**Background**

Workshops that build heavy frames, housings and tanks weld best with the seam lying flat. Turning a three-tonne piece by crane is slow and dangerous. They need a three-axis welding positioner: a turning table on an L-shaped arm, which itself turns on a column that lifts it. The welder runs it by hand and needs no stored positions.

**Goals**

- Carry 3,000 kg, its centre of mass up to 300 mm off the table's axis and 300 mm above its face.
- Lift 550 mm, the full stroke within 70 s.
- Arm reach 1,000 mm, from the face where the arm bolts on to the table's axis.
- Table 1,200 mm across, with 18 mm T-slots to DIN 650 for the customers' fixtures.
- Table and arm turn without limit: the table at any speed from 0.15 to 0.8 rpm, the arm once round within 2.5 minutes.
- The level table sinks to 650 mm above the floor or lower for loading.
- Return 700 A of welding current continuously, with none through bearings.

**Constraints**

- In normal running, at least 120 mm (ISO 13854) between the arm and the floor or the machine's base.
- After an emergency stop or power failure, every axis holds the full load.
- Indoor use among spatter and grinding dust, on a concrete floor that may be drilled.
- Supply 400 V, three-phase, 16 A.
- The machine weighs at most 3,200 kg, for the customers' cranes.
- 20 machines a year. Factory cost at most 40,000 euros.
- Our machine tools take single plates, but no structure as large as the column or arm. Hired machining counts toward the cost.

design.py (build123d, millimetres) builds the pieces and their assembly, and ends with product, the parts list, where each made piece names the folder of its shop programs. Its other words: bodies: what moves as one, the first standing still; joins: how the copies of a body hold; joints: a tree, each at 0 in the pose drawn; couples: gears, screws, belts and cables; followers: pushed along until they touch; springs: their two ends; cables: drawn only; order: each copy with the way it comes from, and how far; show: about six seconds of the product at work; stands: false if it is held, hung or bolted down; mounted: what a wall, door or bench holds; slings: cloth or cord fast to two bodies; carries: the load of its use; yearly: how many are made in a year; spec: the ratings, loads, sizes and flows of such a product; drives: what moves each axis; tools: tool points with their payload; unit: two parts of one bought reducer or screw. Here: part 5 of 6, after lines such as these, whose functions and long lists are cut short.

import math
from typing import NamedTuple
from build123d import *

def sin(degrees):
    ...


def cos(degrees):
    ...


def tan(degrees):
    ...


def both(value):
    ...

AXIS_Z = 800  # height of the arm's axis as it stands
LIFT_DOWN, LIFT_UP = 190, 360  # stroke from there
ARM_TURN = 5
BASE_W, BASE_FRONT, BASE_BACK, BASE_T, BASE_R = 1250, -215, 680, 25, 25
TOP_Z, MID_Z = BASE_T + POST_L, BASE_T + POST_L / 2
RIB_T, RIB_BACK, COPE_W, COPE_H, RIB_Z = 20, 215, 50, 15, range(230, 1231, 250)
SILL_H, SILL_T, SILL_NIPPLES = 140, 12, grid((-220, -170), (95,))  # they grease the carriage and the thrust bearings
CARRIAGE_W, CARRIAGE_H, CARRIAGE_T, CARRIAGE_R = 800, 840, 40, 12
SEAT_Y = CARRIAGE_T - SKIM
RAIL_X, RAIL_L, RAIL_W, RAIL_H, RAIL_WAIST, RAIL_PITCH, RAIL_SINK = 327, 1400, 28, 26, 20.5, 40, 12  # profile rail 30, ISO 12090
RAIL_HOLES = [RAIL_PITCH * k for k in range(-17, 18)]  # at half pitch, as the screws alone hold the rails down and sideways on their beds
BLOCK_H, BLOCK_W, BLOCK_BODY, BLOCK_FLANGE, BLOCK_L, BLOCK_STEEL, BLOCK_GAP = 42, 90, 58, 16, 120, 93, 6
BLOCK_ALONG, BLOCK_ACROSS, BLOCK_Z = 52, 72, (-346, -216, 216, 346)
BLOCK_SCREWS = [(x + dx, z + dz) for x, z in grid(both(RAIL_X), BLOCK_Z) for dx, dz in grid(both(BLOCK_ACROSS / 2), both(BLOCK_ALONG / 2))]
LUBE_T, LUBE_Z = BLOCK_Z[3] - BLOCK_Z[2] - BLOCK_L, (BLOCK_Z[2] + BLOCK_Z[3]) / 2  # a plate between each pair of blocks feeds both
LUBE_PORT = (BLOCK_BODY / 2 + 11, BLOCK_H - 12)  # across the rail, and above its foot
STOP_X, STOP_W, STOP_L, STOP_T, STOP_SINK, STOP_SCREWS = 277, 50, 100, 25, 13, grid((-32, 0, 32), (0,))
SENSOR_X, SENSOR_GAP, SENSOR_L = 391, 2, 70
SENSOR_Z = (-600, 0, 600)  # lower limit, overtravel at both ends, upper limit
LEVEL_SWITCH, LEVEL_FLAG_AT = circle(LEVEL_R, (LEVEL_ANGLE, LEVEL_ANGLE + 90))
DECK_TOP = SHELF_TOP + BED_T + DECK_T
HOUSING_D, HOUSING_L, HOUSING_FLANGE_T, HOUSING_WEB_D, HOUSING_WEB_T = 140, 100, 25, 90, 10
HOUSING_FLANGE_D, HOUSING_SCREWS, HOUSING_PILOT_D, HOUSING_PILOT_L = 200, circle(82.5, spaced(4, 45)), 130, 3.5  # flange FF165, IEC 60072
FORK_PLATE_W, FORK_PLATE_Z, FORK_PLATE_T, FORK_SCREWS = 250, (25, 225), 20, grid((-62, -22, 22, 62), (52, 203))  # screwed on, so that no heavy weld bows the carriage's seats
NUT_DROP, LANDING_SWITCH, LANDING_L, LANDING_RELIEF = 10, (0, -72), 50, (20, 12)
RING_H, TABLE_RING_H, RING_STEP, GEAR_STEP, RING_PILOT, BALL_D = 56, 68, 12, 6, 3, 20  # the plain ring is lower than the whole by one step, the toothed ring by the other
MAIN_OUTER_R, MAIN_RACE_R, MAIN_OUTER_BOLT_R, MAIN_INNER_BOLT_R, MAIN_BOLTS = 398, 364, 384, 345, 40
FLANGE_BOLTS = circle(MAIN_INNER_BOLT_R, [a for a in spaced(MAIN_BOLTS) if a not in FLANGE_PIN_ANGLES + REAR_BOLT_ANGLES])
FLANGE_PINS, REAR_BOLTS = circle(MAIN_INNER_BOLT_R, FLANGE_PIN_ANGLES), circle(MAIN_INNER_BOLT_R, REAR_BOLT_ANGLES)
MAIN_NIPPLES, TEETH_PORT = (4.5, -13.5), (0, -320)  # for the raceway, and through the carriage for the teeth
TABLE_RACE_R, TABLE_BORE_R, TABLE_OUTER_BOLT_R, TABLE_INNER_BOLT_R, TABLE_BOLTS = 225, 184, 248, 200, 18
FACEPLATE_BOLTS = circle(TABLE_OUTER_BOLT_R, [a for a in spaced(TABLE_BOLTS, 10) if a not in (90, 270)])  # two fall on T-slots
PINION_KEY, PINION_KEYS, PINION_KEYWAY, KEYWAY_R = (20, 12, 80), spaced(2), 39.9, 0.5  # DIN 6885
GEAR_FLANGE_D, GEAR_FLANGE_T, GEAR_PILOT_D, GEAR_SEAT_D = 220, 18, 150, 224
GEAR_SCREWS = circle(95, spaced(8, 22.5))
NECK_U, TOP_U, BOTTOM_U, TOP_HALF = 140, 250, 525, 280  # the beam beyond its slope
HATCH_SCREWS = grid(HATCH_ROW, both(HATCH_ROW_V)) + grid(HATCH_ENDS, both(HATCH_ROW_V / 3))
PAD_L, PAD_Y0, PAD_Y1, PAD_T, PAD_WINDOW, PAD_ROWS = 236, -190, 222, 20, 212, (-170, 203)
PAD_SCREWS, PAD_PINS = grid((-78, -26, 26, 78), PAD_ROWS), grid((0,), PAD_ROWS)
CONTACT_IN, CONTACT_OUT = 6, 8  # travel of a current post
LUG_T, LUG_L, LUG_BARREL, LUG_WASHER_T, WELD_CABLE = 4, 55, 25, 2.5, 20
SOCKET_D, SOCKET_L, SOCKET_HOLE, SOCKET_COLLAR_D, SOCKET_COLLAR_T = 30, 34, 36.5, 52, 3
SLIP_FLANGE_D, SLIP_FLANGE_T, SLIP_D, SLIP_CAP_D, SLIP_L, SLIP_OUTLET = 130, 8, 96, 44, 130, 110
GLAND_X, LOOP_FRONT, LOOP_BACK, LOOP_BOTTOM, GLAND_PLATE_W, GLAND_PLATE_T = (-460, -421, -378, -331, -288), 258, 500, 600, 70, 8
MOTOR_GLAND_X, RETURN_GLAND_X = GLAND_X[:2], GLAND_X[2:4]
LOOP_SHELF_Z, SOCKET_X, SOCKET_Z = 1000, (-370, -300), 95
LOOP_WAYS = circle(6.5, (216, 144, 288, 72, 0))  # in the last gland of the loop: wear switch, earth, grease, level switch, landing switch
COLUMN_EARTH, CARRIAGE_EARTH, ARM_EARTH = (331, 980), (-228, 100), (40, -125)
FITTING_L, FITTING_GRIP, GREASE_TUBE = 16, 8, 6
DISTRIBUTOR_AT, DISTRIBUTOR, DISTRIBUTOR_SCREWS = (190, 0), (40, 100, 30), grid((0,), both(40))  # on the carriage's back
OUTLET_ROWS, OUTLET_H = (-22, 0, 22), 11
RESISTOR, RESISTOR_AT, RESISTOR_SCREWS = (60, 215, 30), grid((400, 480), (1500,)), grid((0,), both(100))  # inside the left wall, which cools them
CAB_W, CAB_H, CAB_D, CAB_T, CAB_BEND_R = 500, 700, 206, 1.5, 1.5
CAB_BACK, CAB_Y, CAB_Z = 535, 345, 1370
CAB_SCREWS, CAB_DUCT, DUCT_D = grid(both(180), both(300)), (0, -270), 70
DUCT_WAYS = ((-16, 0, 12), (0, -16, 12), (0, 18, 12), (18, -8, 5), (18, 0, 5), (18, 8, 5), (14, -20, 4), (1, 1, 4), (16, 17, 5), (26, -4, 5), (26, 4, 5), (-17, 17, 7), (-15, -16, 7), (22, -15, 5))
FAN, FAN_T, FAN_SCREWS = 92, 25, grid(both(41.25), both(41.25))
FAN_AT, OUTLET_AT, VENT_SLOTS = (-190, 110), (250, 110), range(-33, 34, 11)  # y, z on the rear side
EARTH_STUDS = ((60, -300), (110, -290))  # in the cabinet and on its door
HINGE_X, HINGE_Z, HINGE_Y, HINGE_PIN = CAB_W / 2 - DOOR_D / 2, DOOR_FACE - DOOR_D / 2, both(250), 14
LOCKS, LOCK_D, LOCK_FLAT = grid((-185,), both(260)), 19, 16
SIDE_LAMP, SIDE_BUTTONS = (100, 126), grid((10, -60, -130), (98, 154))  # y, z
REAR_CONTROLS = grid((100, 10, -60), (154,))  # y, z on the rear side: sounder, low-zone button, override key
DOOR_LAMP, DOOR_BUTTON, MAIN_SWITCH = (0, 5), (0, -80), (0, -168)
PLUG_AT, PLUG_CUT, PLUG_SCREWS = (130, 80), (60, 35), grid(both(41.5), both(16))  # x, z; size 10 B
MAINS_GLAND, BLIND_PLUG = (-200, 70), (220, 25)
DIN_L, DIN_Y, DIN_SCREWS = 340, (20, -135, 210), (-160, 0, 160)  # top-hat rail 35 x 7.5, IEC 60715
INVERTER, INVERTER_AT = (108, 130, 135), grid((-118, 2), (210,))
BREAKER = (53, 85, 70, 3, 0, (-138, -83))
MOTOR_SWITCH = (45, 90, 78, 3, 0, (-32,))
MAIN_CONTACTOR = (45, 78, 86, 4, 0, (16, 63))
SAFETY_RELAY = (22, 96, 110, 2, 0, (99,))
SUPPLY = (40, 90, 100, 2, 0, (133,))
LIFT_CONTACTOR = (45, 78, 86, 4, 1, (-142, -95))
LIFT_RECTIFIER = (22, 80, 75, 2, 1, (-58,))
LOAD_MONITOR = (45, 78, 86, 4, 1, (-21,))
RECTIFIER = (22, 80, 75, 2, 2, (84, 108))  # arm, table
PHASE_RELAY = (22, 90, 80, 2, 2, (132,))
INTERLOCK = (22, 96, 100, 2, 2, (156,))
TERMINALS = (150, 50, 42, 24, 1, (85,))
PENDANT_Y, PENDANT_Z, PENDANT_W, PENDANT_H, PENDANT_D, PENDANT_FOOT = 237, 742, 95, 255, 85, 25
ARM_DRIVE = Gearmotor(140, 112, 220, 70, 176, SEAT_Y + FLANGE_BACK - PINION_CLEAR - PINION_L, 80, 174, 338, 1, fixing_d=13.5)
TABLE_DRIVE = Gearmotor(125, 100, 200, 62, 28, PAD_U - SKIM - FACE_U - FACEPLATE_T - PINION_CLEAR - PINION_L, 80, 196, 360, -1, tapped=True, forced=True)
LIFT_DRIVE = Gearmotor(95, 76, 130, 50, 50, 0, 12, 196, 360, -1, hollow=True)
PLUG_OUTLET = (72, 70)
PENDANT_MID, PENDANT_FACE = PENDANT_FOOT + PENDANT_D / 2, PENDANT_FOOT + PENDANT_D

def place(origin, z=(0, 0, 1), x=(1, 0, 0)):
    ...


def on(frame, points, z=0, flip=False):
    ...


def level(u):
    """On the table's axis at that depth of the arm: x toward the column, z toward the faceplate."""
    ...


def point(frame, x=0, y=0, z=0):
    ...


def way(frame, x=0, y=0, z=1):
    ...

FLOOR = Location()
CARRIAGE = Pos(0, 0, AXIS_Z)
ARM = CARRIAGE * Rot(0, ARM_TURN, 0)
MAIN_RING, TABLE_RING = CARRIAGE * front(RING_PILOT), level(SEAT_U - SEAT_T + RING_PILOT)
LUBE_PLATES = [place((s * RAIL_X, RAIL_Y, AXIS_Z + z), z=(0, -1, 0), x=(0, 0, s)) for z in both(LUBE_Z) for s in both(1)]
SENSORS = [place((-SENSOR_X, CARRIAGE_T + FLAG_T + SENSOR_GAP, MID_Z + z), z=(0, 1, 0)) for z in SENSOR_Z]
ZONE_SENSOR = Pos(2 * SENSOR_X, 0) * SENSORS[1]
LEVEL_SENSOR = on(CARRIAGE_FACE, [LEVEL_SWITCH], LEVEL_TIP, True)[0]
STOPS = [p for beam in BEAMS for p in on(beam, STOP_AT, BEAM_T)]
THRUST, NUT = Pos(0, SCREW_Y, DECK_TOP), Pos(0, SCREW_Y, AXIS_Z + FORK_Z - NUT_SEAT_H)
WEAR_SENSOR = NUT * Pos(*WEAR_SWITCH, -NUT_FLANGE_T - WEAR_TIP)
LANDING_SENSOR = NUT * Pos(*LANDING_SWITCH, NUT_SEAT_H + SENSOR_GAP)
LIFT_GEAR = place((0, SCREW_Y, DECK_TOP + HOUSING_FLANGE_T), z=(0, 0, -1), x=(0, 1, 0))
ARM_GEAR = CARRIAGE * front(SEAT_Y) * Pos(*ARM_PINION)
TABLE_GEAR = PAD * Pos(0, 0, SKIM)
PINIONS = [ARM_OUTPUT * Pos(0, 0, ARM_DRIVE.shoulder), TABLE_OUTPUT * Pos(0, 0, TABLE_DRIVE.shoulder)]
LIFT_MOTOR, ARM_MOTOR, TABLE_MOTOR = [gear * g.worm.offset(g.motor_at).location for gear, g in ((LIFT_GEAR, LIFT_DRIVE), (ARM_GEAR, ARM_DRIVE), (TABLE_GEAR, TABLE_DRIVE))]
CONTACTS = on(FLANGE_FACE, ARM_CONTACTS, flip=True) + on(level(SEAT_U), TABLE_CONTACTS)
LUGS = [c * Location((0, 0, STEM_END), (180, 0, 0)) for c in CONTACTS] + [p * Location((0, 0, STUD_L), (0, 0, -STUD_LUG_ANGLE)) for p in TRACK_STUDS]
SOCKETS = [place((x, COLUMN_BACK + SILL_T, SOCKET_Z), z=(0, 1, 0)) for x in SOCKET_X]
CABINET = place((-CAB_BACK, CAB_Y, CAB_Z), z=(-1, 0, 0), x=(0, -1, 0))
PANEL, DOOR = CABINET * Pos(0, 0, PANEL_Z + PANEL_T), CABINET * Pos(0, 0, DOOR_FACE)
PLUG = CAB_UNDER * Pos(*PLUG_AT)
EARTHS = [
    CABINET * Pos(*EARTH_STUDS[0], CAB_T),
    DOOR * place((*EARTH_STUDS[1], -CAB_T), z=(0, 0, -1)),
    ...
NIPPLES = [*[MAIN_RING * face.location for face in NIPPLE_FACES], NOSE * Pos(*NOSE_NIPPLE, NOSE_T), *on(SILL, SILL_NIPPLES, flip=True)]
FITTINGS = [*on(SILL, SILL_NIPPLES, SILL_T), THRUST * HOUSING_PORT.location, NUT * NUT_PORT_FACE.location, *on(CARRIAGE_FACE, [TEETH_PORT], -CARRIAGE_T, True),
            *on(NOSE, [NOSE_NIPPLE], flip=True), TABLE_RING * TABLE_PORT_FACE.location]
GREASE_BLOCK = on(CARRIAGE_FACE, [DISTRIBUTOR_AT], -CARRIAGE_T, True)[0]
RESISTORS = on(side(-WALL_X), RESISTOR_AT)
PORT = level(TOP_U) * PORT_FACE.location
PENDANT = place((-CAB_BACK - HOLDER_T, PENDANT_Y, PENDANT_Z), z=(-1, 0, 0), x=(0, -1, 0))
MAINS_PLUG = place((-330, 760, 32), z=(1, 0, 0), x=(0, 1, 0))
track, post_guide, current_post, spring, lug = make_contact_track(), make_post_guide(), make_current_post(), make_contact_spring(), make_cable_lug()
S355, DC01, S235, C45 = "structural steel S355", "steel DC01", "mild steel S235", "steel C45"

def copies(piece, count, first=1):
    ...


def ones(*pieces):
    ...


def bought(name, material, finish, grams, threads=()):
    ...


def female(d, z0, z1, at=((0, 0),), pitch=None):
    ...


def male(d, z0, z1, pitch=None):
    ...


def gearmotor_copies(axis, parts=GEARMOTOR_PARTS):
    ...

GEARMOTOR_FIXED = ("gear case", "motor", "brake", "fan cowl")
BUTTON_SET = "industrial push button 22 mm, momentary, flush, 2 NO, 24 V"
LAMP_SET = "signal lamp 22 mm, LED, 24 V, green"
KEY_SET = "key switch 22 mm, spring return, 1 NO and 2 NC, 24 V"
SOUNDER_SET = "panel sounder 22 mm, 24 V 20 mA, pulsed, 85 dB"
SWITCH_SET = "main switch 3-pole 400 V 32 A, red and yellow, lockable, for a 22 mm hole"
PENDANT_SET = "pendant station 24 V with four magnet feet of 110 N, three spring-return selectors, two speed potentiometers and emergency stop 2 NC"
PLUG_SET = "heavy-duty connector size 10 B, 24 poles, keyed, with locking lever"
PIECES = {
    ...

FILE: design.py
    "Filter grille": bought("filter grille for a 92 fan", "ABS", "light grey plastic", 30),
    "Filter mat": bought("washable air filter of aluminium mesh, 76 x 76", "aluminium", "aluminium", 20),
    "Cabinet fan": bought("axial fan 92 x 92 x 25, 24 V 3 W, 87 m3/h", "PBT-GF30 V0", "black plastic", 75),
    "Earth stud": bought("earthing weld stud M6 x 12 with flange 14", S235, "copper", 3.7, male(6, 1, 12)),
    "Earth washer": bought("toothed lock washer M6, DIN 6798", "spring steel", "zinc steel", 0.35),
    "Earth terminal": bought("crimp ring terminal M6, 4 to 6 mm2", "copper", "tin", 2),
    "DIN rail": bought("top-hat rail 35 x 7.5, IEC 60715, 340 long", "steel", "zinc steel", 115),
    "Short DIN rail": bought("top-hat rail 35 x 7.5, IEC 60715, 100 long", "steel", "zinc steel", 34),
    "Inverter": bought("frequency inverter 400 V 2.2 kW 5.5 A, 8.2 A peak, with braking chopper, brake output and safe torque off", "PC-ABS V0", "#2d3338 plastic", 1700),
    "Braking resistor": bought("braking resistor 200 ohm 300 W, aluminium case, with thermal switch", "aluminium", "aluminium", 750),
    "Circuit breaker": bought("circuit breaker 3-pole 400 V C16, clip for DIN rail", "PA6 V0", "white plastic", 360),
    "Motor protection switch": bought("motor protection switch 400 V 6.3 to 10 A, clip for DIN rail", "PA6 V0", "light grey plastic", 300),
    "Contactor": bought("contactor 3-pole 400 V 18 A AC-3, coil 24 V DC 2.4 W, with auxiliary and mirror contacts, clip for DIN rail", "PA6 V0", "grey plastic", 480),
    "Safety relay": bought("two-channel safety relay 24 V, with monitored reset and feedback loop, clip for DIN rail", "PA6 V0", "yellow plastic", 190),
    "Control supply": bought("power supply 400 V to 24 V DC 2.5 A 60 W, fused, clip for DIN rail", "PC V0", "#3a5a8c plastic", 400),
    "Brake rectifier": bought("brake rectifier with relay, 400 V AC to 180 V DC 1 A, clip for DIN rail", "PA6 V0", "black plastic", 90),
    "Load monitor": bought("motor load monitor 400 V 10 A, true power, with start delay and relay output, clip for DIN rail", "PC V0", "grey plastic", 300),
    "Phase relay": bought("phase-sequence and phase-loss relay 400 V, clip for DIN rail", "PA6 V0", "light grey plastic", 130),
    "Interlock relay": bought("relay module 24 V, two relays with guided contacts, 3 NO and 1 NC each, clip for DIN rail", "PA6 V0", "yellow plastic", 170),
    "Terminal row": bought("terminal strip, 24 three-tier poles with earth terminals, 4 mm2, 500 V, 32 A, clip for DIN rail", "PA6 V0", "#b9b59f plastic", 330),
    "Legend plate": bought("legend plate 30 x 50 for a 22 mm control", "ABS", "white plastic", 2),
    "Push button": bought(BUTTON_SET, "PA6", "black plastic", 15, male(22, -1, -16)),
    "Button contacts": bought(BUTTON_SET, "PA6", "grey plastic", 22, female(22, 0, -17)),
    "Lamp": bought(LAMP_SET, "PC", "#0d4a42 plastic", 12, male(22, -1, -16)),
    "Lamp holder": bought(LAMP_SET, "PA6", "grey plastic", 18, female(22, 0, -17)),
    "Override key switch": bought(KEY_SET, "PA6", "black plastic", 35, male(22, -1, -16)),
    "Override contacts": bought(KEY_SET, "PA6", "grey plastic", 30, female(22, 0, -17)),
    "Sounder": bought(SOUNDER_SET, "PA6", "black plastic", 12, male(22, -1, -16)),
    "Sounder body": bought(SOUNDER_SET, "PA6", "grey plastic", 18, female(22, 0, -17)),
    "Main switch plate": bought(SWITCH_SET, "PA6", "yellow plastic", 30, male(22, -1, -16)),
    "Main switch knob": bought(SWITCH_SET, "PA6", "red plastic", 20),
    "Main switch contacts": bought(SWITCH_SET, "PA6 V0", "dark grey plastic", 130, female(22, 0, -17)),
    "Pendant socket": bought(PLUG_SET, "aluminium", "#6d7075 paint", 190),
    "Pendant plug": bought(PLUG_SET, "aluminium", "#6d7075 paint", 260),
    "Pendant": bought(PENDANT_SET, "PP", "#d9bd1c plastic", 650),
    "Pendant knob": bought(PENDANT_SET, "PA6", "black plastic", 35),
    "Speed knob": bought(PENDANT_SET, "PA6", "black plastic", 25),
    "Emergency stop": bought(PENDANT_SET, "PA6", "red plastic", 60),
}

POSTS = ["Scale post-1", "Front post-1", *copies("Rear post", 2)]
WALLS = ones("Left wall", "Right wall")
BOTH_CHEEKS = ones("Cheek", "Mirror cheek")
ARM_WELDMENT = ones("Arm flange", "Level flag", "Drum shell", "Arm skin", "Arm nose", "Arm bottom", "Ring spacer", "Spatter guard") + BOTH_CHEEKS + copies("Neck web", 2)
CONTACT_BODIES = ("arm current post 1", "arm current post 2", "table current post 1", "table current post 2")


def earth_point(k):
    return [f"Earth {part}-{k}" for part in ("stud", "terminal", "washer", "nut")]


BODIES = {
    "frame": ["Base plate-1"],
    "carriage": [
        *ones("Carriage plate", "Fork plate", "Nut fork", "Outrigger", "Zone flag", "Pointer", "Gland plate", "Main ring outer", "Main ring balls", "Main ring seal", "Slip ring stator", "Contact track", "Track insulator"),
        *ones("Load nut", "Nut seat", "Safety nut"), *copies("Nut sleeve", 4), *copies("Nut washer", 4), *copies("Nut screw", 4), *copies("Fork screw", len(FORK_SCREWS)),
        *gearmotor_copies("Arm", GEARMOTOR_FIXED), *copies("Guide block", 8), *copies("Block screw", len(BLOCK_SCREWS)), *copies("Fork rib", 2), *copies("Switch flag", 2), *copies("Striker", 4), *earth_point(4),
        *copies("Pointer screw", 2), *copies("Gland plate screw", 2), *copies("Loop gland", 2), *copies("Return gland", 2), "Line gland-1", *copies("Arm gear screw", 8), *copies("Main ring bolt", MAIN_BOLTS),
        *ones("Level switch", "Wear switch", "Landing switch"), *copies("Limit switch nut", 5, 9), *copies("Slip ring screw", 4), *copies("Track stud", 2), *copies("Track screw", 2), *copies("Insulating screw", 4),
        *copies("Grease nipple", 2), *copies("Grease fitting", 2, 4), *copies("Lube plate", 4), "Grease distributor-1", *copies("Distributor screw", 2),
        *copies("Cable lug", 2, 5), *copies("Lug washer", 2, 5), *copies("Lug screw", 2, 5), *copies("Bellows strip", 2, 3), *copies("Bellows screw", 8, 9)],
    "arm": [
        *ARM_WELDMENT, *ones("Main ring inner", "Slip ring rotor", "Slip ring driver", "Driver bush", "Gear pad", "Hatch", "Drum cover", "Port cover", "Table ring inner", "Table ring balls", "Table ring seal"),
        *ones("Flange bed", "Seat bed", "Pad bed", "Ring seat"), *[f"{part} dowel-{k}" for part in ("Flange", "Seat", "Pad", "Hatch") for k in (1, 2)], "Grease nipple-3", *copies("Grease fitting", 2, 6), *earth_point(5),
        *gearmotor_copies("Table", GEARMOTOR_FIXED), *copies("Flange bolt", len(FLANGE_BOLTS)), *copies("Rear flange bolt", len(REAR_BOLTS)), *copies("Hatch bolt", len(HATCH_SCREWS)),
        *copies("Cover screw", 5), *copies("Port screw", 2), *copies("Driver screw", 2),
        *copies("Post guide", 4), *copies("Guide washer", 12), *copies("Guide screw", 12), *copies("Contact spring", 4), *copies("Table gear screw", 8), *copies("Pad screw", len(PAD_SCREWS)), *copies("Table ring bolt", TABLE_BOLTS)],
    "table": ["Faceplate-1", "Table ring outer-1", "Contact track-2", *copies("Track screw", 6, 3), *copies("Faceplate bolt", len(FACEPLATE_BOLTS)), *copies("Fixture plug", 3)],
    "lift screw": [*ones("Lead screw", "Screw key", "Locknut", "Lift gear output", "Lift slip clutch"), *copies("Thrust bearing cone", 2)],
    "arm pinion": ["Arm gear output-1", "Pinion-1", *copies("Pinion key", 2), "End plate-1", "End screw-1"],
    "table pinion": ["Table gear output-1", "Pinion-2", *copies("Pinion key", 2, 3), "End plate-2", "End screw-2"],
    "lift rotor": ["Lift rotor-1"], "arm rotor": ["Arm rotor-1"], "table rotor": ["Table rotor-1"],
    **{body: [f"Current post-{k}", f"Brush-{k}", f"Cable lug-{k}", f"Lug washer-{k}", f"Lug screw-{k}"] for k, body in enumerate(CONTACT_BODIES, 1)},
    "door": [
        *ones("Door", "Door seal", "Door catch nut", "Door catch screw", "Main switch plate", "Main switch knob", "Main switch contacts"), *copies("Hinge knuckle", 2), *copies("Lock barrel", 2), *copies("Lock nut", 2),
        "Legend plate-7", "Legend plate-10", "Push button-7", "Button contacts-7", "Lamp-2", "Lamp holder-2", *earth_point(2)],
    **{name: [f"Lock plug-{k}", f"Lock cam-{k}", f"Cam screw-{k}"] for k, name in enumerate(("lower lock", "upper lock"), 1)},
}


def joined(how, firsts, seconds):
    return [[a, b, how] for a in firsts for b in seconds]


DEVICE_ROWS = {
    "DIN rail-1": [*copies("Circuit breaker", 2), "Motor protection switch-1", *copies("Contactor", 2), "Safety relay-1", "Control supply-1"],
    "DIN rail-2": [*copies("Contactor", 2, 3), *ones("Brake rectifier", "Load monitor", "Terminal row")],
    "Short DIN rail-1": [*copies("Brake rectifier", 2, 2), *ones("Phase relay", "Interlock relay")],
}
# MAG fillets of 6 throat on column, carriage and arm, on both sides where the torch reaches; TIG on the cabinet; the earth studs are stud-welded
# Drum shell and cheeks are welded through, in their grooves, to flange, skin and each other, and the toes at the skin's bends are ground. The webs take a fillet
# on each side before the cheeks close the neck. With the payload 300 off the axis, 28 MPa cross the cheeks' seams and 17 the webs', reversing with each turn
# of the arm: 530,000 and 260,000 turns in fatigue class 36, against the 189,000 of the pinion's life
JOINS = [
    *joined("weld", POSTS + WALLS + copies("Rail beam", 2), ones("Base plate", "Top plate")),
    *[j for k in (0, 1) for j in (
        *joined("weld", [WALLS[k]], [POSTS[k], POSTS[k + 2]]),
        *joined("weld", [POSTS[k]], [f"Rail beam-{k + 1}", f"Foot gusset-{k + 1}"]),
        *joined("weld", copies("Rib", 2 * len(RIB_Z))[k::2] + [f"Shelf-{k + 1}"], [f"Rail beam-{k + 1}", POSTS[k], WALLS[k]]))],
    *joined("weld", copies("Foot gusset", 2), ["Base plate-1"]), *joined("weld", ["Sill-1"], ["Base plate-1", *POSTS[2:]]), *joined("weld", ["Loop shelf-1", "Earth stud-3"], ["Left wall-1"]),
    *joined("weld", ["Carriage plate-1"], ["Outrigger-1", "Zone flag-1", "Earth stud-4", *copies("Switch flag", 2), *copies("Striker", 4)]),
    *joined("weld", copies("Fork rib", 2), ones("Fork plate", "Nut fork")), ["Nut fork-1", "Fork plate-1", "weld"],
    *joined("weld", ["Arm flange-1"], [*ones("Drum shell", "Arm bottom", "Level flag"), "Earth stud-5", *BOTH_CHEEKS, *copies("Neck web", 2)]),
    *joined("weld", ["Arm skin-1"], [*ones("Drum shell", "Arm nose", "Ring spacer", "Spatter guard"), *BOTH_CHEEKS, *copies("Neck web", 2)]),
    *joined("weld", BOTH_CHEEKS, ones("Drum shell", "Arm nose", "Arm bottom")), *joined("weld", ["Arm bottom-1"], ["Arm nose-1", *copies("Neck web", 2)]),
    *[[f"{bed} bed-{k}", f"{seat}-{k}", "glue"] for bed, seat, count in (("Rail", "Rail beam", 2), ("Deck", "Shelf", 2), ("Flange", "Arm flange", 1), ("Seat", "Ring spacer", 1), ("Pad", "Arm skin", 1)) for k in range(1, count + 1)],
    *[[f"{part} dowel-{k}", f"{seat}-1", "press"] for part, seat in (("Flange", "Arm flange"), ("Seat", "Ring spacer"), ("Pad", "Gear pad"), ("Hatch", "Arm bottom")) for k in (1, 2)],
    *joined("press", ["Driver bush-1"], ones("Slip ring driver", "Slip ring rotor")), ["Door catch nut-1", "Door-1", "press"],
    *joined("weld", ["Cabinet shell-1"], ones("Cabinet roof", "Cabinet floor", "Cabinet frame")), *joined("weld", ["Cabinet frame-1"], [*ones("Cabinet roof", "Cabinet floor", "Seal rim"), *copies("Hinge hook", 2)]),
    *joined("weld", ["Door-1"], [*copies("Hinge knuckle", 2), "Earth stud-2"]), ["Earth stud-1", "Cabinet shell-1", "weld"], ["Door seal-1", "Door-1", "glue"],
    *joined("press", copies("Rail dowel", 2), ["Rail beam-1"]), *joined("press", copies("Standoff", 4), ["Cabinet shell-1"]),
    *joined("press", [*copies("Thrust bearing cup", 2), "Thrust seal-1"], ["Thrust housing-1"]), *joined("press", copies("Thrust bearing cone", 2), ["Lead screw-1"]), ["Duct sleeve-1", "Left wall-1", "press"],
    *[[device, rail, "clamp"] for rail, row in DEVICE_ROWS.items() for device in row], ["Pendant-1", "Pendant holder-1", "magnet"],
    *joined("press", copies("Pendant knob", 3) + copies("Speed knob", 2), ["Pendant-1"]),  # push-on knobs, whose spindles turn in the bought pendant
]


def hinge(name, on_body, frame, **more):
    return {"name": name, "type": "hinge", "on": on_body, "moves": name, "at": point(frame), "axis": way(frame), **more}


LEVEL = 90 - ARM_TURN  # the arm's loading position, with the faceplate level

JOINTS = [
    {"name": "lift", "type": "slide", "on": "frame", "moves": "carriage", "at": (0, SEAT_Y, AXIS_Z), "axis": (0, 0, 1), "range": (-LIFT_DOWN, LIFT_UP), "after": {"arm": LEVEL}},
    # Arm and table have no stops and turn on without end
    {"name": "arm", "type": "hinge", "on": "carriage", "moves": "arm", "at": point(MAIN_RING, z=RING_H / 2), "axis": (0, 1, 0), "range": (LEVEL - 360, LEVEL + 360)},
    hinge("table", "arm", TABLE_RING * Pos(0, 0, TABLE_RING_H / 2), range=(-360, 360)),
    hinge("lift screw", "frame", THRUST), hinge("arm pinion", "carriage", ARM_GEAR), hinge("table pinion", "arm", TABLE_GEAR),
    hinge("lift rotor", "frame", LIFT_MOTOR), hinge("arm rotor", "carriage", ARM_MOTOR), hinge("table rotor", "arm", TABLE_MOTOR),
    *[{"name": body, "type": "slide", "on": "arm", "moves": body, "at": point(p), "axis": way(p), "range": (-CONTACT_IN, 0)} for body, p in zip(CONTACT_BODIES, CONTACTS)],
    hinge("door", "frame", CABINET * place((HINGE_X, 0, HINGE_Z), z=(0, 1, 0)), range=(0, 100), lifts_off=True, after={"lower lock": 90, "upper lock": 90}, holds_by=["Lock cam-1", "Cabinet frame-1"]),
    *[hinge(name, "door", p, range=(0, 90), holds_by=[f"Lock plug-{k}", f"Lock barrel-{k}"]) for k, (name, p) in enumerate(zip(("lower lock", "upper lock"), on(DOOR, LOCKS)), 1)],
]


def cable(d, finish, corners, bend=None):
    """Straight runs through (body, point) corners, rounded to the bend's radius."""
    points = [Vector(p) for _, p in corners]
    runs = [b - a for a, b in zip(points, points[1:])]
    stops = [(corners[0][0], points[0], runs[0])]
    for k in range(1, len(runs)):
        before, after = runs[k - 1], runs[k]
        room = min(before.length / (1 if k == 1 else 2), after.length / (1 if k == len(runs) - 1 else 2))
        tangent = min((bend or 3.5 * d) * tan(before.get_angle(after) / 2), room)
        stops += [(corners[k][0], points[k] - before.normalized() * tangent, before), (corners[k][0], points[k] + after.normalized() * tangent, after)]
    stops.append((corners[-1][0], points[-1], runs[-1]))
    stops = [s for s, following in zip(stops, stops[1:] + [None]) if not following or (following[1] - s[1]).length > 2]
    return {"d": d, "finish": finish, "through": [[body, [round(c, 1) for c in p], [round(c, 3) for c in run.normalized()]] for body, p, run in stops]}


def hanging(d, finish, points, start, end):
    """A loose cable that hangs through points."""
    ways = [Vector(start), *[(Vector(b) - Vector(a)).normalized() + (Vector(c) - Vector(b)).normalized() for a, b, c in zip(points, points[1:], points[2:])], Vector(end)]
    return {"d": d, "finish": finish, "through": [["frame", [round(c, 1) for c in p], [round(c, 3) for c in w.normalized()]] for p, w in zip(points, ways)]}


def via(body, frame, *points):
    return [(body, point(frame, *p)) for p in points]


def inside(*points):
    return via("frame", CABINET, *points)


def loop(x, wider=0):
    """From the shelf on the column's wall to the carriage; it rolls as the carriage lifts."""
    middle, half = (LOOP_BACK + LOOP_FRONT) / 2, (LOOP_BACK - LOOP_FRONT) / 2
    r, corners = half + wider, ((1, tan(22.5)), (tan(22.5), 1))
    return [("frame", (x, middle + r * c, LOOP_BOTTOM + half - r * s)) for c, s in corners] + [("carriage", (x, middle - r * c, LOOP_BOTTOM + half - r * s)) for c, s in corners[::-1]]


def thin_loop(k, column_z, carriage_z):
    """Through way k of the line glands, from a corner over one to a corner over the other."""
    x, wider = GLAND_X[4] + LOOP_WAYS[k][0], LOOP_WAYS[k][1]
    return [("frame", (x, LOOP_BACK + wider, column_z)), *loop(x, wider), *via("carriage", CARRIAGE, (x, LOOP_FRONT - wider, carriage_z))]


def edge_y(device, end):
    return DIN_Y[device[4]] + end * device[1] / 2


TERMINAL_Z, TERMINAL_LOW, TERMINAL_HIGH = 32, edge_y(TERMINALS, -1), edge_y(TERMINALS, 1)
MOTOR_TERMINALS, SENSOR_TERMINALS = (20, 42, 64), (82, 89, 96)  # lift, arm, table; lower limit, overtravel, upper limit
ZONE_TERMINAL, LEVEL_TERMINAL, WEAR_TERMINAL, LANDING_TERMINAL = 75, 112, 128, 53
INVERTER_LOW, INVERTER_HIGH = [INVERTER_AT[0][1] + y for y in both(INVERTER[1] / 2)]


def jumper(d, finish, xa, ya, xb, yb, lane, z):
    return cable(d, finish, inside((xa, ya, z), *([(xa, lane, z), (xb, lane, z)] if xa != xb else []), (xb, yb, z)))


def through_duct(k, z, depth):
    at = (CAB_DUCT[0] + DUCT_WAYS[k][0], CAB_DUCT[1] + DUCT_WAYS[k][1])
    return inside((*at, z), (*at, -depth))


def to_column(x, k, z, depth):
    """From a terminal through the sleeve's way k into the column."""
    return inside((x, TERMINAL_LOW, TERMINAL_Z), (x, -205, TERMINAL_Z), (x, CAB_DUCT[1] + DUCT_WAYS[k][1], z)) + through_duct(k, z, depth)


def motor_lead(k, z, depth):
    """Likewise, but it rises first, for the wide bends of a thick cable."""
    x = MOTOR_TERMINALS[k]
    return inside((x, TERMINAL_LOW, TERMINAL_Z), (x, -205, TERMINAL_Z), (x, -205, z)) + through_duct(k, z, depth)


def inlet(body, gear, g, run):
    end = Vector(point(gear, *g.inlet))
    return [(body, tuple(end - Vector(way(gear, g.side, 0, 0)) * run)), (body, tuple(end))]


def earth_end(body, k, run):
    return via(body, EARTHS[k], (run, 0, 4), (16, 0, 4))


def lug_end(body, k, run):
    return via(body, LUGS[k], (LUG_L - 20, 0, LUG_BARREL / 2), (LUG_L + run, 0, LUG_BARREL / 2))


def fitting_end(body, k, run):
    return via(body, FITTINGS[k], (0, 0, FITTING_L + run), (0, 0, FITTING_L - FITTING_GRIP))


def from_distributor(s, row, run, *corners):
    """From an outlet on side s, that far out, and on along the carriage's back."""
    x, y = DISTRIBUTOR[0] / 2 + 12 - FITTING_GRIP, OUTLET_ROWS[row]
    return via("carriage", GREASE_BLOCK, (s * x, y, OUTLET_H), (s * (x + run), y, OUTLET_H)) + via("carriage", CARRIAGE, *corners)


def lube_end(k, run):
    return via("carriage", LUBE_PLATES[k], (0, LUBE_PORT[0] + run, LUBE_PORT[1]), (0, LUBE_PORT[0] - FITTING_GRIP, LUBE_PORT[1]))


def resistor_end(k):
    return via("frame", RESISTORS[k], *[(18, y - RESISTOR[1] / 2, RESISTOR[2] / 2) for y in (-80, 18)])


def grease(corners):
    return cable(GREASE_TUBE, "white plastic", corners)


COIL = [(-665 + r * sin(a), 265 + a / 30, z + r * cos(a)) for k in range(1, 19) for a, r, z in [(45 * k, 108 - 1.5 * k, 330 + k)]]
PENDANT_LEAD = [point(PLUG, PLUG_OUTLET[0], 0, PLUG_OUTLET[1]), (-608, 108, 915), (-595, 115, 820), (-577, 130, 690), (-563, 150, 460), (-557, 170, 350), (-590, 190, 262), (-660, 210, 226), (-708, 225, 270),
                (-700, 240, 360), (-660, 255, 435), *COIL, (-600, 310, 220), (-640, 305, 100), (-685, 290, 25), (-715, 310, 70), (-675, 335, 190), (-640, 345, 380), (-675, 320, 520), (-725, 290, 565), (-745, 270, 500),
                (-690, 250, 462), (-625, 240, 510), point(PENDANT, 0, -PENDANT_H / 2 - 25, PENDANT_MID)]
BLACK, CONTROL, MOTOR_LEAD, EARTH = "black plastic", "blue plastic", "orange plastic", "green plastic"

TUBE_Y, DUCT_Z = CARRIAGE_T + OUTLET_H, CAB_Z + CAB_DUCT[1]

# Supply 400 V, three-phase, 16 A: plug, terminals, main switch, breaker 1, contactors 1 and 2 in series, breaker 2. Behind it:
#   the two inverters (arm 3.5 A, table 4.9 A, set to 120 % of that), each with a braking resistor for the 370 W that a sinking load returns;
#   the lift (6.5 A, 40 A starting): motor protection switch, the interlocked reversing contactors 3 (down) and 4 (up), load monitor, terminals.
# 24 V DC, 2.5 A, from the control supply behind breaker 1: relays, contactor coils, buttons, lamps, sounder, pendant, seven switches, cabinet fan
#   and the table motor's fan, 1.8 A in all. The cabinet's 170 W of losses, 85 in the table's inverter, warm its air by 12 K.
# 180 V DC, 0.3 A, from one rectifier for each spring brake. The lift's lies on the switched side of contactors 3 and 4;
#   those of arm and table are fed from breaker 2, and their inverter's brake output switches them.
# The cables of lift and arm are 4G2.5 + 2 x 1: motor, earth and brake; their fans sit on the rotors.
#   The table's is 4G1.5 + 4 x 0.75, with its fan, which cools it down to 5 Hz; its eight cores pass the slip ring.
#   A resistor's has two more cores, by which its thermal switch trips its inverter.
# Cabinet, door, column, carriage and arm each have an earth stud and a wire of 6 mm2; the arm's comes from the slip ring's earth way.
# The emergency stop opens the safety relay over two channels; contactors 1 and 2 drop, and all brakes close. Its supply is cut by the phase relay
#   (wrong sequence or a lost phase), the load monitor (the lift's power at 60 kN, raising) and the overtravel switch.
#   The button on the door only resets it, through the mirror contacts of all four contactors in series: with one of them welded, it stays off.
# Contactor 4's coil (0.1 A) runs through the upper limit switch and the wear switch: on a worn nut the lift only sinks.
#   Contactor 3's runs through the lower limit switch, the landing switch and the interlock relay, which passes it and enables the arm's inverter
#   only while the zone switch is closed, above the foot stop. Below, the coil is fed only through the level switch's relay, the cabinet's own down button
#   and the low-zone button on its far side, in series; that button's second contact works the sounder.
# The override key, while it is held, bridges the overtravel switch and opens both coils. The zone switch's relay then closes the one that leads out:
#   contactor 4's below the foot stop, contactor 3's above it. There are no encoders: the axes are run by hand.
# Welding return, 800 A in two cables of 120 mm2: faceplate, track, brushes, cables, brushes, insulated track, studs, loop, insulated sockets on the sill.
CABLES = [
    cable(13, "black rubber", [("frame", point(MAINS_PLUG))] + via("frame", FLOOR, (-440, 760, 32), (-440, 720, 850), (-605, 700, 930), (-605, 545, 930)) + inside(
        (MAINS_GLAND[0], -312, MAINS_GLAND[1]), (-110, -312, 150), (152, -312, 150), (152, -215, TERMINAL_Z), (152, TERMINAL_LOW, TERMINAL_Z))),
    cable(8, BLACK, inside((152, TERMINAL_HIGH, TERMINAL_Z), (152, -75, TERMINAL_Z), (188, -75, 90), (188, -240, 110)) + via("door", CABINET, (150, -240, 190), (0, -240, 190), (0, MAIN_SWITCH[1] - 27, 190))),
    cable(8, BLACK, via("door", CABINET, (25, MAIN_SWITCH[1], 190), (170, MAIN_SWITCH[1], 190)) + inside((178, -40, 160), (178, 98, 120), (-138, 98, 120), (-138, 98, 36), (-138, edge_y(BREAKER, 1), 36))),
    jumper(6, BLACK, -130, edge_y(BREAKER, -1), 6, edge_y(MAIN_CONTACTOR, -1), -48, 30),
    jumper(6, BLACK, 6, edge_y(MAIN_CONTACTOR, 1), 63, edge_y(MAIN_CONTACTOR, 1), 85, 36),
    jumper(6, BLACK, 52, edge_y(MAIN_CONTACTOR, -1), -83, edge_y(BREAKER, -1), -48, 40),
    jumper(6, BLACK, -100, edge_y(BREAKER, 1), -100, INVERTER_LOW, 0, 59),
    jumper(6, BLACK, -83, edge_y(BREAKER, 1), -10, INVERTER_LOW, 116, 59),
    *[cable(6, MOTOR_LEAD, inside((x, INVERTER_LOW, 140), (x, -80, 140), (to, -80, 100), (to, -80, TERMINAL_Z), (to, TERMINAL_HIGH, TERMINAL_Z))) for x, to in zip((-80, 45), MOTOR_TERMINALS[1:])],
    # The lift's power enters each device on one edge and leaves on the other
    jumper(6, BLACK, -66, edge_y(BREAKER, 1), -20, edge_y(MOTOR_SWITCH, 1), 88, 36),
    jumper(6, BLACK, -40, edge_y(MOTOR_SWITCH, -1), -150, edge_y(LIFT_CONTACTOR, 1), -62, 60),
    jumper(6, BLACK, -136, edge_y(LIFT_CONTACTOR, 1), -90, edge_y(LIFT_CONTACTOR, 1), -72, 30),
    jumper(6, BLACK, -150, edge_y(LIFT_CONTACTOR, -1), -100, edge_y(LIFT_CONTACTOR, -1), -200, 50),  # two phases crossed
    jumper(6, BLACK, -85, edge_y(LIFT_CONTACTOR, -1), -21, edge_y(LOAD_MONITOR, -1), -200, 60),
    jumper(6, BLACK, -25, edge_y(LOAD_MONITOR, 1), MOTOR_TERMINALS[0], TERMINAL_HIGH, -72, 38),
    # Brakes: the lift's, then feed, brake output and lead of arm and table
    jumper(4, BLACK, -92, edge_y(LIFT_CONTACTOR, -1), LIFT_RECTIFIER[5][0], edge_y(LIFT_RECTIFIER, -1), -194, TERMINAL_Z),
    jumper(4, BLACK, LIFT_RECTIFIER[5][0], edge_y(LIFT_RECTIFIER, 1), MOTOR_TERMINALS[0] + 7, TERMINAL_HIGH, -80, 20),
    *[jumper(4, BLACK, -76, edge_y(BREAKER, 1), x - 5, edge_y(RECTIFIER, -1), 102, 22 + 6 * k) for k, x in enumerate(RECTIFIER[5])],
    *[jumper(4, CONTROL, at[0] + 28, INVERTER_LOW, x + 5, edge_y(RECTIFIER, -1), 128, 44 + 6 * k) for k, (at, x) in enumerate(zip(INVERTER_AT, RECTIFIER[5]))],
    *[cable(4, BLACK, inside((x, edge_y(RECTIFIER, 1), 40), (x, 272, 40), (x, 272, 135), (x, -70, 135), (to + 7, -88, 60), (to + 7, -88, 22), (to + 7, TERMINAL_HIGH, 22))) for x, to in zip(RECTIFIER[5], MOTOR_TERMINALS[1:])],
    # Control supply, phase relay, safety relay and interlock
    jumper(4, BLACK, -152, edge_y(BREAKER, -1), 133, edge_y(SUPPLY, -1), -58, 22),
    cable(4, BLACK, inside((146, edge_y(SUPPLY, -1), 22), (146, -44, 22), (176, -44, 22), (176, 276, 22), (132, 276, 22), (132, edge_y(PHASE_RELAY, 1), 22))),
    jumper(4, CONTROL, 139, edge_y(SUPPLY, 1), 139, edge_y(PHASE_RELAY, -1), 0, 36),
    jumper(4, CONTROL, 127, edge_y(PHASE_RELAY, -1), 97, edge_y(SAFETY_RELAY, 1), 88, 36),
    jumper(4, CONTROL, 93, edge_y(SAFETY_RELAY, -1), 28, edge_y(MAIN_CONTACTOR, -1), -46, 68),
    jumper(4, CONTROL, -8, edge_y(LOAD_MONITOR, 1), 108, edge_y(SAFETY_RELAY, -1), -62, 52),
    jumper(4, CONTROL, 122, edge_y(SUPPLY, -1), 122, TERMINAL_HIGH, 0, 30),
    # The feedback loop, over the contactors' mirror contacts
    jumper(4, CONTROL, 34, edge_y(MAIN_CONTACTOR, 1), 46, edge_y(MAIN_CONTACTOR, 1), 76, 60),
    jumper(4, CONTROL, 80, edge_y(MAIN_CONTACTOR, 1), 94, edge_y(SAFETY_RELAY, 1), 84, 60),
    jumper(4, CONTROL, 0, edge_y(MAIN_CONTACTOR, -1), -100, edge_y(LIFT_CONTACTOR, 1), -54, 68),
    jumper(4, CONTROL, -124, edge_y(LIFT_CONTACTOR, 1), -112, edge_y(LIFT_CONTACTOR, 1), -80, 68),
    jumper(4, CONTROL, -130, edge_y(LIFT_CONTACTOR, 1), 100, edge_y(SAFETY_RELAY, -1), -54, 46),
    # Sounder, low-zone button and override key
    *[cable(4, CONTROL, inside((46 + CAB_T - CAB_W / 2, y, z), (6 * k - 188, y, z), (6 * k - 188, 322 - 6 * k, z), (164 - 8 * k, 322 - 6 * k, z), (164 - 8 * k, 322 - 6 * k, 60), (164 - 8 * k, edge_y(INTERLOCK, 1), 60)))
      for k, (y, z) in enumerate(REAR_CONTROLS)],
    jumper(4, CONTROL, 104, edge_y(SAFETY_RELAY, -1), 104, TERMINAL_HIGH, 0, TERMINAL_Z),
    jumper(4, CONTROL, SENSOR_TERMINALS[0], TERMINAL_HIGH, 160, edge_y(INTERLOCK, -1), -66, 38),  # lower limit, landing, zone and level switch, and the override's contacts
    cable(4, CONTROL, inside((151, edge_y(INTERLOCK, 1), 50), (151, 284, 50), (-190, 284, 50), (-190, -74, 50), (-160, -74, 50), (-160, edge_y(LIFT_CONTACTOR, 1), 50))),
    jumper(4, CONTROL, 161, edge_y(INTERLOCK, 1), INVERTER_AT[0][0], INVERTER_HIGH, 296, 70),
    *[cable(4, CONTROL, inside((x, INVERTER_LOW, 75), (x, 120 - 8 * k, 75), (168, 120 - 8 * k, 75), (168 + 4 * k, -92 + 6 * k, 60), (136 - 5 * k, -92 + 6 * k, 40), (136 - 5 * k, TERMINAL_HIGH, 40))) for k, x in enumerate((20, -72))],
    jumper(4, CONTROL, SENSOR_TERMINALS[1], TERMINAL_HIGH, SENSOR_TERMINALS[1], edge_y(SAFETY_RELAY, -1), 0, 29),
    jumper(4, CONTROL, SENSOR_TERMINALS[2], TERMINAL_HIGH, -78, edge_y(LIFT_CONTACTOR, 1), -66, 19),
    cable(4, CONTROL, inside((128, edge_y(SUPPLY, 1), 60), (128, 104, 60), (-210, 104, 60), (-210, FAN_AT[0] + 70, 75), (CAB_T + FAN_T / 2 - CAB_W / 2, FAN_AT[0] + 70, 75), (CAB_T + FAN_T / 2 - CAB_W / 2, FAN_AT[0] + FAN / 2, 75))),
    cable(4, EARTH, inside((144, TERMINAL_LOW, 20), (144, -230, 20), (144, EARTH_STUDS[0][1], CAB_T + 4)) + earth_end("frame", 0, 50)[1:]),
    cable(4, EARTH, inside((144, TERMINAL_HIGH, 20), (144, -85, 20), (175, -85, 50), (175, EARTH_STUDS[1][1], 120)) + earth_end("door", 1, 55)),
    cable(4, EARTH, to_column(120, 6, 45, 55) + via("frame", FLOOR, (-480, COLUMN_EARTH[0], 1050)) + earth_end("frame", 2, 45)),
    cable(4, EARTH, to_column(105, 7, 80, 155) + thin_loop(1, DUCT_Z + 24, 145) + via("carriage", CARRIAGE, (CARRIAGE_EARTH[0], 215, 145)) + earth_end("carriage", 3, 45)),
    cable(4, EARTH, via("arm", ARM, (SLIP_D / 2, -SLIP_OUTLET, -9), (68, -SLIP_OUTLET, -9), (68, -SLIP_OUTLET, -50)) + earth_end("arm", 4, 45)),
    *[cable(4, CONTROL, inside((CAB_W / 2 - CAB_T - 46, y, z), (182 - 6 * (k % 2), y, z + 8), (182 - 6 * (k % 2), -92, 70), (112 + 4 * k, -90, 70), (112 + 4 * k, TERMINAL_HIGH - 6, 44)))
      for k, (y, z) in enumerate((SIDE_LAMP, *SIDE_BUTTONS))],
    *[cable(4, CONTROL, via("door", CABINET, (14, y, 190), (160, y, 190)) + inside((165, -100, 150), (95 - 8 * k, -116, 110), (95 - 8 * k, -116, 44))) for k, (_, y) in enumerate((DOOR_LAMP, DOOR_BUTTON))],
    cable(8, CONTROL, inside((136, TERMINAL_LOW, TERMINAL_Z), (136, -260, TERMINAL_Z), (PLUG_AT[0], -300, PLUG_AT[1]), (PLUG_AT[0], -CAB_H / 2, PLUG_AT[1]))),
    hanging(9, "#b5b5b0 plastic", PENDANT_LEAD, (0, -1, 0), (0, 0, 1)),
    cable(12, MOTOR_LEAD, motor_lead(0, 110, 150) + via("frame", FLOOR, (-385, 400, 1300), (-385, 520, 1630)) + inlet("frame", LIFT_GEAR, LIFT_DRIVE, 93)),
    cable(12, MOTOR_LEAD, motor_lead(1, 130, CAB_BACK + GLAND_X[0]) + [("frame", (GLAND_X[0], LOOP_BACK, DUCT_Z))] + loop(GLAND_X[0])
          + via("carriage", CARRIAGE, (GLAND_X[0], LOOP_FRONT, 175), (-380, 296, 175), (-290, 300, 175)) + inlet("carriage", ARM_GEAR, ARM_DRIVE, 190)),
    cable(12, MOTOR_LEAD, motor_lead(2, 112, CAB_BACK + GLAND_X[1]) + [("frame", (GLAND_X[1], LOOP_BACK, DUCT_Z))] + loop(GLAND_X[1])
          + via("carriage", CARRIAGE, (GLAND_X[1], LOOP_FRONT, 145), (-345, 298, 145), (-160, 290, 100), (-110, 150, -10), (0, 95, 0), (0, -28, 0))),
    cable(12, MOTOR_LEAD, via("arm", ARM, (SLIP_D / 2, -SLIP_OUTLET, 0), (110, -SLIP_OUTLET, 0)) + inlet("arm", TABLE_GEAR, TABLE_DRIVE, 156)),
    cable(7, BLACK, inside((-150, INVERTER_LOW, 130), (-150, CAB_DUCT[1] + DUCT_WAYS[11][1], 130)) + through_duct(11, 130, 66) + resistor_end(0)),
    cable(7, BLACK, inside((-40, INVERTER_LOW, 130), (-40, 60, 130), (-75, CAB_DUCT[1] + DUCT_WAYS[12][1], 130)) + through_duct(12, 130, 62) + via("frame", FLOOR, (-482, 440, 1080)) + resistor_end(1)),
    *[cable(5, "grey plastic", to_column(SENSOR_TERMINALS[k], 3 + k, 60, 55) + via("frame", FLOOR, (-495, 300, 1140 + 10 * k), (-495, 190, 1140 + 10 * k), (-421 - 8 * k, 143, 1140 + 10 * k),
            (-421 - 8 * k, 143, MID_Z + z), (-421 - 8 * k, 190, MID_Z + z), (-SENSOR_X, 190, MID_Z + z)) + via("frame", p, (0, 0, SENSOR_L))) for k, (p, z) in enumerate(zip(SENSORS, SENSOR_Z))],
    cable(5, "grey plastic", to_column(ZONE_TERMINAL, 8, 75, 58) + via("frame", FLOOR, (-485, 300, 1175), (-485, 200, 1175), (-413, 143, 1175), (-413, 143, BASE_T + 4), (421, 143, BASE_T + 4),
          (421, 143, MID_Z), (421, 190, MID_Z), (SENSOR_X, 190, MID_Z)) + via("frame", ZONE_SENSOR, (0, 0, SENSOR_L))),
    cable(5, "grey plastic", to_column(LEVEL_TERMINAL, 9, 50, 215) + thin_loop(3, DUCT_Z - 10, 120) + via("carriage", CARRIAGE, (LEVEL_SWITCH[0], 205, 120), (LEVEL_SWITCH[0], 205, LEVEL_SWITCH[1])) + via("carriage", LEVEL_SENSOR, (0, 0, SENSOR_L))),
    cable(5, "grey plastic", to_column(WEAR_TERMINAL, 10, 50, 190) + thin_loop(0, DUCT_Z + 12, 182) + via("carriage", WEAR_SENSOR, (0, 0, SENSOR_L + 38), (0, 0, SENSOR_L))),
    cable(5, "grey plastic", to_column(LANDING_TERMINAL, 13, 46, 235) + thin_loop(4, DUCT_Z - 20, 172) + via("carriage", CARRIAGE, (-125, 170, 178))
          + via("carriage", LANDING_SENSOR, (-95, 0, LANDING_L + 22), (0, 0, LANDING_L + 22), (0, 0, LANDING_L))),
    *[cable(WELD_CABLE, "black rubber", lug_end("carriage", 4 + k, 35) + via("carriage", CARRIAGE, *rise, (x, LOOP_FRONT, 210)) + loop(x)[::-1] + via(
        "frame", FLOOR, (x, LOOP_BACK, 1120), (x, 640, 1120), (x, 640, 420), (socket_x, 560, 260), (socket_x, 560, SOCKET_Z)) + via("frame", socket, (0, 0, SOCKET_COLLAR_T - SOCKET_L)))
      for k, (x, socket_x, socket, rise) in enumerate(zip(RETURN_GLAND_X, SOCKET_X, SOCKETS, (((-170, 78, 210), (-170, 205, 210)), ((-143, 125, 50), (-143, 125, 210), (-143, 258, 210)))))],
    cable(WELD_CABLE, "black rubber", lug_end(CONTACT_BODIES[0], 0, 130) + via("arm", ARM, (400, -125, 60), (400, -260, 150), (400, -900, 160), (400, -1075, 35)) + lug_end(CONTACT_BODIES[2], 2, 70)[::-1]),
    cable(WELD_CABLE, "black rubber", lug_end(CONTACT_BODIES[1], 1, 70) + via("arm", ARM, (345, -220, 130), (345, -360, 200), (345, -900, 200), (355, -1000, 140)) + lug_end(CONTACT_BODIES[3], 3, 65)[::-1]),
    # Grease: from the sill to the carriage's distributor and to the thrust bearings, and from the nose to the table's raceway
    grease(fitting_end("frame", 0, 150)[::-1] + via("frame", FLOOR, (SILL_NIPPLES[0][0], LOOP_BACK + LOOP_WAYS[2][1], 1065)) + thin_loop(2, 1065, 160) + via("carriage", CARRIAGE, (DISTRIBUTOR_AT[0], 266, 160))
           + via("carriage", GREASE_BLOCK, (0, 0, 85), (0, 0, DISTRIBUTOR[2] + 12 - FITTING_GRIP))),
    grease(fitting_end("frame", 1, 180)[::-1] + via("frame", FLOOR, (SILL_NIPPLES[1][0], 469, DECK_TOP + HOUSING_FLANGE_T / 2)) + fitting_end("frame", 2, 70)),
    grease(fitting_end("arm", 5, 209)[::-1] + via("arm", TABLE_RING, (0, 0, TABLE_RING_H / 2)) + fitting_end("arm", 6, 0)[1:]),
    # From the distributor to the four pairs of guide blocks, the load nut and the main ring's teeth
    grease(from_distributor(-1, 2, 29, (137, TUBE_Y, -350), (-215, TUBE_Y, -350)) + lube_end(0, 37)),
    grease(from_distributor(1, 2, 34) + lube_end(1, 39)),
    grease(from_distributor(-1, 0, 29, (137, TUBE_Y, LUBE_Z)) + lube_end(2, 0)[1:]),
    grease(from_distributor(1, 0, 34) + lube_end(3, 39)),
    grease(from_distributor(1, 1, 29, (235, 290, 95)) + fitting_end("carriage", 3, 50)),
    grease(from_distributor(-1, 1, 46, (120, TUBE_Y, -200), (60, 85, TEETH_PORT[1])) + fitting_end("carriage", 4, 29)),
]

UP, DOWN, FRONT, BACK, LEFT, RIGHT = (0, 0, 1), (0, 0, -1), (0, -1, 0), (0, 1, 0), (-1, 0, 0), (1, 0, 0)
FACE_SIDE, HATCH_SIDE = way(level(0)), way(level(0), z=-1)


def put(names, direction=None, travel=100):
    step = {"put": [names] if isinstance(names, str) else names}
    return {**step, "from": direction, "travel": travel} if direction else step


def lead(names, *moves):
    return {**put(names), "path": moves}


def poured(names):
    return {**put(names), "in_place": "poured"}


def group(name, *steps):
    return {"group": name, "steps": list(steps)}


def lug_steps(k, direction):
    return [put(f"{part}-{k}", direction) for part in ("Cable lug", "Lug washer", "Lug screw")]


def fitting_step(k, travel=40):
    return put(f"Grease fitting-{k}", way(FITTINGS[k - 1]), travel)


def current_post(k, inward):
    outward = way(CONTACTS[k - 1])
    return [group(f"current post {k}", put(f"Post guide-{k}"), put(f"Contact spring-{k}", outward), put(f"Current post-{k}", outward, 120), put(f"Brush-{k}", outward), *lug_steps(k, inward)),
            put(f"@current post {k}", inward, 450), *[put(copies(part, 3, 3 * k - 2), inward, 60) for part in ("Guide washer", "Guide screw")]]


def earth_steps(k, travel=100):
    return [put(name, way(EARTHS[k - 1]), travel) for name in earth_point(k)[1:]]


def flange_bolts(where):
    return [f"Flange bolt-{k}" for k, (u, _) in enumerate(FLANGE_BOLTS, 1) if where(u)]


def drive_unit(axis, k, *mounting):
    """A gearmotor with its pinion, which goes in and comes out as one."""
    outward = way(PINIONS[k - 1])
    keys = [put(f"Pinion key-{2 * k - 1 + n}", way(PINIONS[k - 1], cos(a), sin(a), 0), 8) for n, a in enumerate(PINION_KEYS)]
    return group(f"{axis.lower()} drive", put(gearmotor_copies(axis)), *mounting, *keys, put(f"Pinion-{k}", outward, 200), put(f"End plate-{k}", outward), put(f"End screw-{k}", outward))


ORDER = [
    # The column is welded and painted, then anchored
    put("Base plate-1"), put(POSTS, UP), put(WALLS, UP, 1800), put(copies("Rail beam", 2), UP, 1800), put(copies("Foot gusset", 2), FRONT, 300),
    put(copies("Rib", 2 * len(RIB_Z)) + copies("Shelf", 2) + ["Loop shelf-1"], UP, 20), put("Earth stud-3", RIGHT), put("Sill-1", BACK), put("Top plate-1", UP),
    put(copies("Front foot", 2), FRONT, 300), put(copies("Foot screw", 3), LEFT), put(copies("Foot screw", 3, 4), RIGHT),
    put(copies("Floor anchor", 8), UP), put(copies("Anchor washer", 8), UP), put(copies("Anchor nut", 8), UP), put(copies("Lifting eye", 4), UP), *earth_steps(3, 400),
    put(copies("Braking resistor", 2), RIGHT), put(copies("Resistor screw", 4), RIGHT), put(copies("Grease nipple", 2, 4), BACK), fitting_step(1), fitting_step(2),
    # Guides, limit switches and carriage
    put(copies("Rail dowel", 2), FRONT), poured(copies("Rail bed", 2) + copies("Deck bed", 2)), put(copies("Rail", 2), FRONT, 150), put(copies("Rail screw", 2 * len(RAIL_HOLES)), FRONT),
    *[lead(names, (0, 0, MID_Z + RAIL_L / 2 + BLOCK_L / 2 + 10 - AXIS_Z - z), (0, -200, 0))
      for z, names in sorted([(z, copies("Guide block", 2, 2 * k + 1)) for k, z in enumerate(BLOCK_Z)] + [(z, copies("Lube plate", 2, 2 * k + 1)) for k, z in enumerate(both(LUBE_Z))])],
    put(copies("End stop", 4), FRONT, 150), put(copies("End stop screw", len(STOPS) * len(STOP_SCREWS)), FRONT),
    put([*copies("Limit switch", 3), "Zone switch-1"], FRONT, 150), put([*copies("Limit switch nut", 3, 4), "Limit switch nut-8"], BACK, 50), put([*copies("Limit switch nut", 3), "Limit switch nut-7"], FRONT),
    put(ones("Lower bellows", "Upper bellows"), FRONT, 300),
    group("carriage", put("Carriage plate-1"), put(["Outrigger-1", "Zone flag-1", "Earth stud-4", *copies("Switch flag", 2), *copies("Striker", 4)], BACK), *earth_steps(4, 300),
          group("fork", put("Fork plate-1"), put("Nut fork-1", BACK), put(copies("Fork rib", 2), BACK, 250)), put("@fork", BACK), put(copies("Fork screw", len(FORK_SCREWS)), BACK, 300),
          put("Landing switch-1", UP), put("Limit switch nut-13", UP),
          put("Level switch-1", FRONT), put("Limit switch nut-9", FRONT), put("Limit switch nut-10", BACK), put("Grease distributor-1", BACK), put(copies("Distributor screw", 2), BACK), fitting_step(5)),
    put("@carriage", FRONT, 600), put(copies("Block screw", len(BLOCK_SCREWS)), FRONT),
    put("Bellows strip-1", UP, 10), put("Bellows strip-2", DOWN, 10), put(copies("Bellows strip", 2, 3), BACK, 20),
    put(copies("Bellows screw", 4), UP, 40), put(copies("Bellows screw", 4, 5), DOWN, 40), put(copies("Bellows screw", 8, 9), BACK, 40),
    *[step for k in (1, 2) for step in (group(f"track stud {k}", put(f"Track stud-{k}"), *lug_steps(4 + k, BACK)), put(f"@track stud {k}", BACK, 800))],
    # The lift drive is built on the bench and slid in from behind
    group("lift drive", put("Deck-1"), group("housing", put("Thrust housing-1"), put("Thrust bearing cup-1", DOWN), put("Thrust bearing cup-2", UP), fitting_step(3)), put("@housing", UP, 150),
          group("screw", put(ones("Lead screw", "Load nut", "Nut seat", "Safety nut")), put("Thrust seal-1", UP, 350), put("Thrust bearing cone-1", UP, 350), fitting_step(4),
                put("Wear switch-1", UP), lead("Limit switch nut-11", (0, 0, -7), (0, 60, 0)), put("Limit switch nut-12", UP)),
          put("@screw", DOWN, 350), put("Thrust bearing cone-2", UP, 300), put("Locknut-1", UP, 250), put("Screw key-1", RIGHT, 150),
          put([*gearmotor_copies("Lift"), "Lift slip clutch-1"], UP, 250), *[lead(copies("Housing screw", 2, first), (0, 0, -140), (0, y, 0)) for first, y in ((1, 300), (3, -300))],
          *[lead(f"Housing {part}-{k}", (0, 0, 18), (math.copysign(300, x), 0, 0)) for part in ("washer", "nut") for k, (x, _) in enumerate(HOUSING_SCREWS, 1)]),
    put("@lift drive", BACK, 800), put(copies("Deck screw", 4), UP), put(copies("Nut sleeve", 4), UP), put(copies("Nut washer", 4), UP), put(copies("Nut screw", 4), UP, 120),
    # Arm drive, cable loop and main ring
    drive_unit("Arm", 1), lead("@arm drive", (0, 78, 0), (-5, 0, 0), (0, 18, 0), (-12, 0, 0), (0, 700, 0)),  # its flange passes the lead screw, then the rail beam
    # Its screws go in from the column, between flange and gear case, where a ring spanner reaches them on the finished machine
    *[lead(f"Arm gear screw-{k}", (0, 60, 0), *([(math.copysign(55, x), 0, 0)] if z > GEAR_PILOT_D / 2 else []), (0, 0, -220), (0, 600, 0)) for k, (x, z) in enumerate(GEAR_SCREWS, 1)],
    group("gland plate", put("Gland plate-1"), put([*copies("Loop gland", 2), *copies("Return gland", 2), "Line gland-1"], UP)), lead("@gland plate", (0, 0, 10), (0, 100, 0), (100, 0, 0), (0, 500, 0)), put(copies("Gland plate screw", 2), UP, 50),
    lead([*copies("Loop gland", 2, 3), *copies("Return gland", 2, 3), "Line gland-2"], (0, 0, 20), (100, 0, 0), (0, 400, 0)),
    put(copies("Socket body", 2), BACK), put(copies("Welding socket", 2), BACK), *[lead(copies(part, 2), (0, -50, 0), (0, 0, 150), (0, 300, 0)) for part in ("Socket washer", "Socket nut")],
    put("Track insulator-1", FRONT), put("Contact track-1", FRONT), put(copies("Insulating screw", 4) + copies("Track screw", 2), FRONT),
    put(ones("Slip ring stator", "Slip ring rotor"), FRONT), put(copies("Slip ring screw", 4), FRONT, 200),
    put(ones("Main ring outer", "Main ring inner", "Main ring balls", "Main ring seal"), FRONT, 200), put(copies("Main ring bolt", MAIN_BOLTS), FRONT),
    *[put(f"Grease nipple-{k}", way(NIPPLES[k - 1]), 50) for k in (1, 2)],

    # The arm is welded, drilled and painted; its beds are cast, and it is craned on, led by two dowels
    group("arm", put("Arm flange-1"), put("Earth stud-5", FRONT), put("Level flag-1", BACK),
          group("arm top", put("Arm skin-1"), put("Ring spacer-1", FACE_SIDE), put("Spatter guard-1", FACE_SIDE, 150), put(["Drum shell-1", *copies("Neck web", 2)], BACK, 400)),
          put("@arm top", FRONT, 200), put(BOTH_CHEEKS, HATCH_SIDE, 450), put("Arm nose-1", FRONT), put("Arm bottom-1", HATCH_SIDE),
          put(copies("Flange dowel", 2), BACK), put(copies("Seat dowel", 2), FACE_SIDE), put(copies("Hatch dowel", 2), HATCH_SIDE), poured(ones("Flange bed", "Seat bed", "Pad bed")), put("Ring seat-1", FACE_SIDE, 150)),
    put("@arm", FRONT, 400), lead(flange_bolts(lambda u: u < TOP_U), (0, -300, 0), (-1200, 0, 0)),
    lead(flange_bolts(lambda u: u > TOP_U), (0, -250, 0), way(level(0), z=-400)), put(copies("Rear flange bolt", len(REAR_BOLTS)), BACK, 800),  # the driver comes in at the open hatch, and from the column
    group("driver", put("Slip ring driver-1"), put("Driver bush-1", FRONT)), put("@driver", FRONT, 200), put(copies("Driver screw", 2), FRONT, 200), *earth_steps(5, 200),
    *current_post(1, FRONT), *current_post(2, FRONT), *current_post(3, HATCH_SIDE), *current_post(4, HATCH_SIDE), put("Grease nipple-3", FRONT), fitting_step(6),
    # Table drive and faceplate
    drive_unit("Table", 2, put("Gear pad-1", FACE_SIDE, 200), put([*copies("Table gear screw", 8), "Pad dowel-1"], FACE_SIDE)),
    lead("@table drive", way(TABLE_GEAR, z=-60), way(TABLE_GEAR, 0, -(PAD_Y0 + PAD_Y1) / 2, 0), way(TABLE_GEAR, z=-400)), put(copies("Pad screw", len(PAD_SCREWS)), HATCH_SIDE, 400),
    group("table", put("Faceplate-1"), put(["Contact track-2", *copies("Fixture plug", 3)], HATCH_SIDE), put(copies("Track screw", 6, 3), HATCH_SIDE),
          put(ones("Table ring outer", "Table ring inner", "Table ring balls", "Table ring seal"), HATCH_SIDE), put(copies("Faceplate bolt", len(FACEPLATE_BOLTS)), HATCH_SIDE, 150), fitting_step(7)),
    put("@table", FACE_SIDE, 300), put(copies("Table ring bolt", TABLE_BOLTS), HATCH_SIDE, 400),
    put("Pad dowel-2", HATCH_SIDE, 400),  # once the backlash is set, and the teeth's bearing is proved with marking blue through the guard's port
    put("Port cover-1", way(PORT)), put(copies("Port screw", 2), way(PORT)),
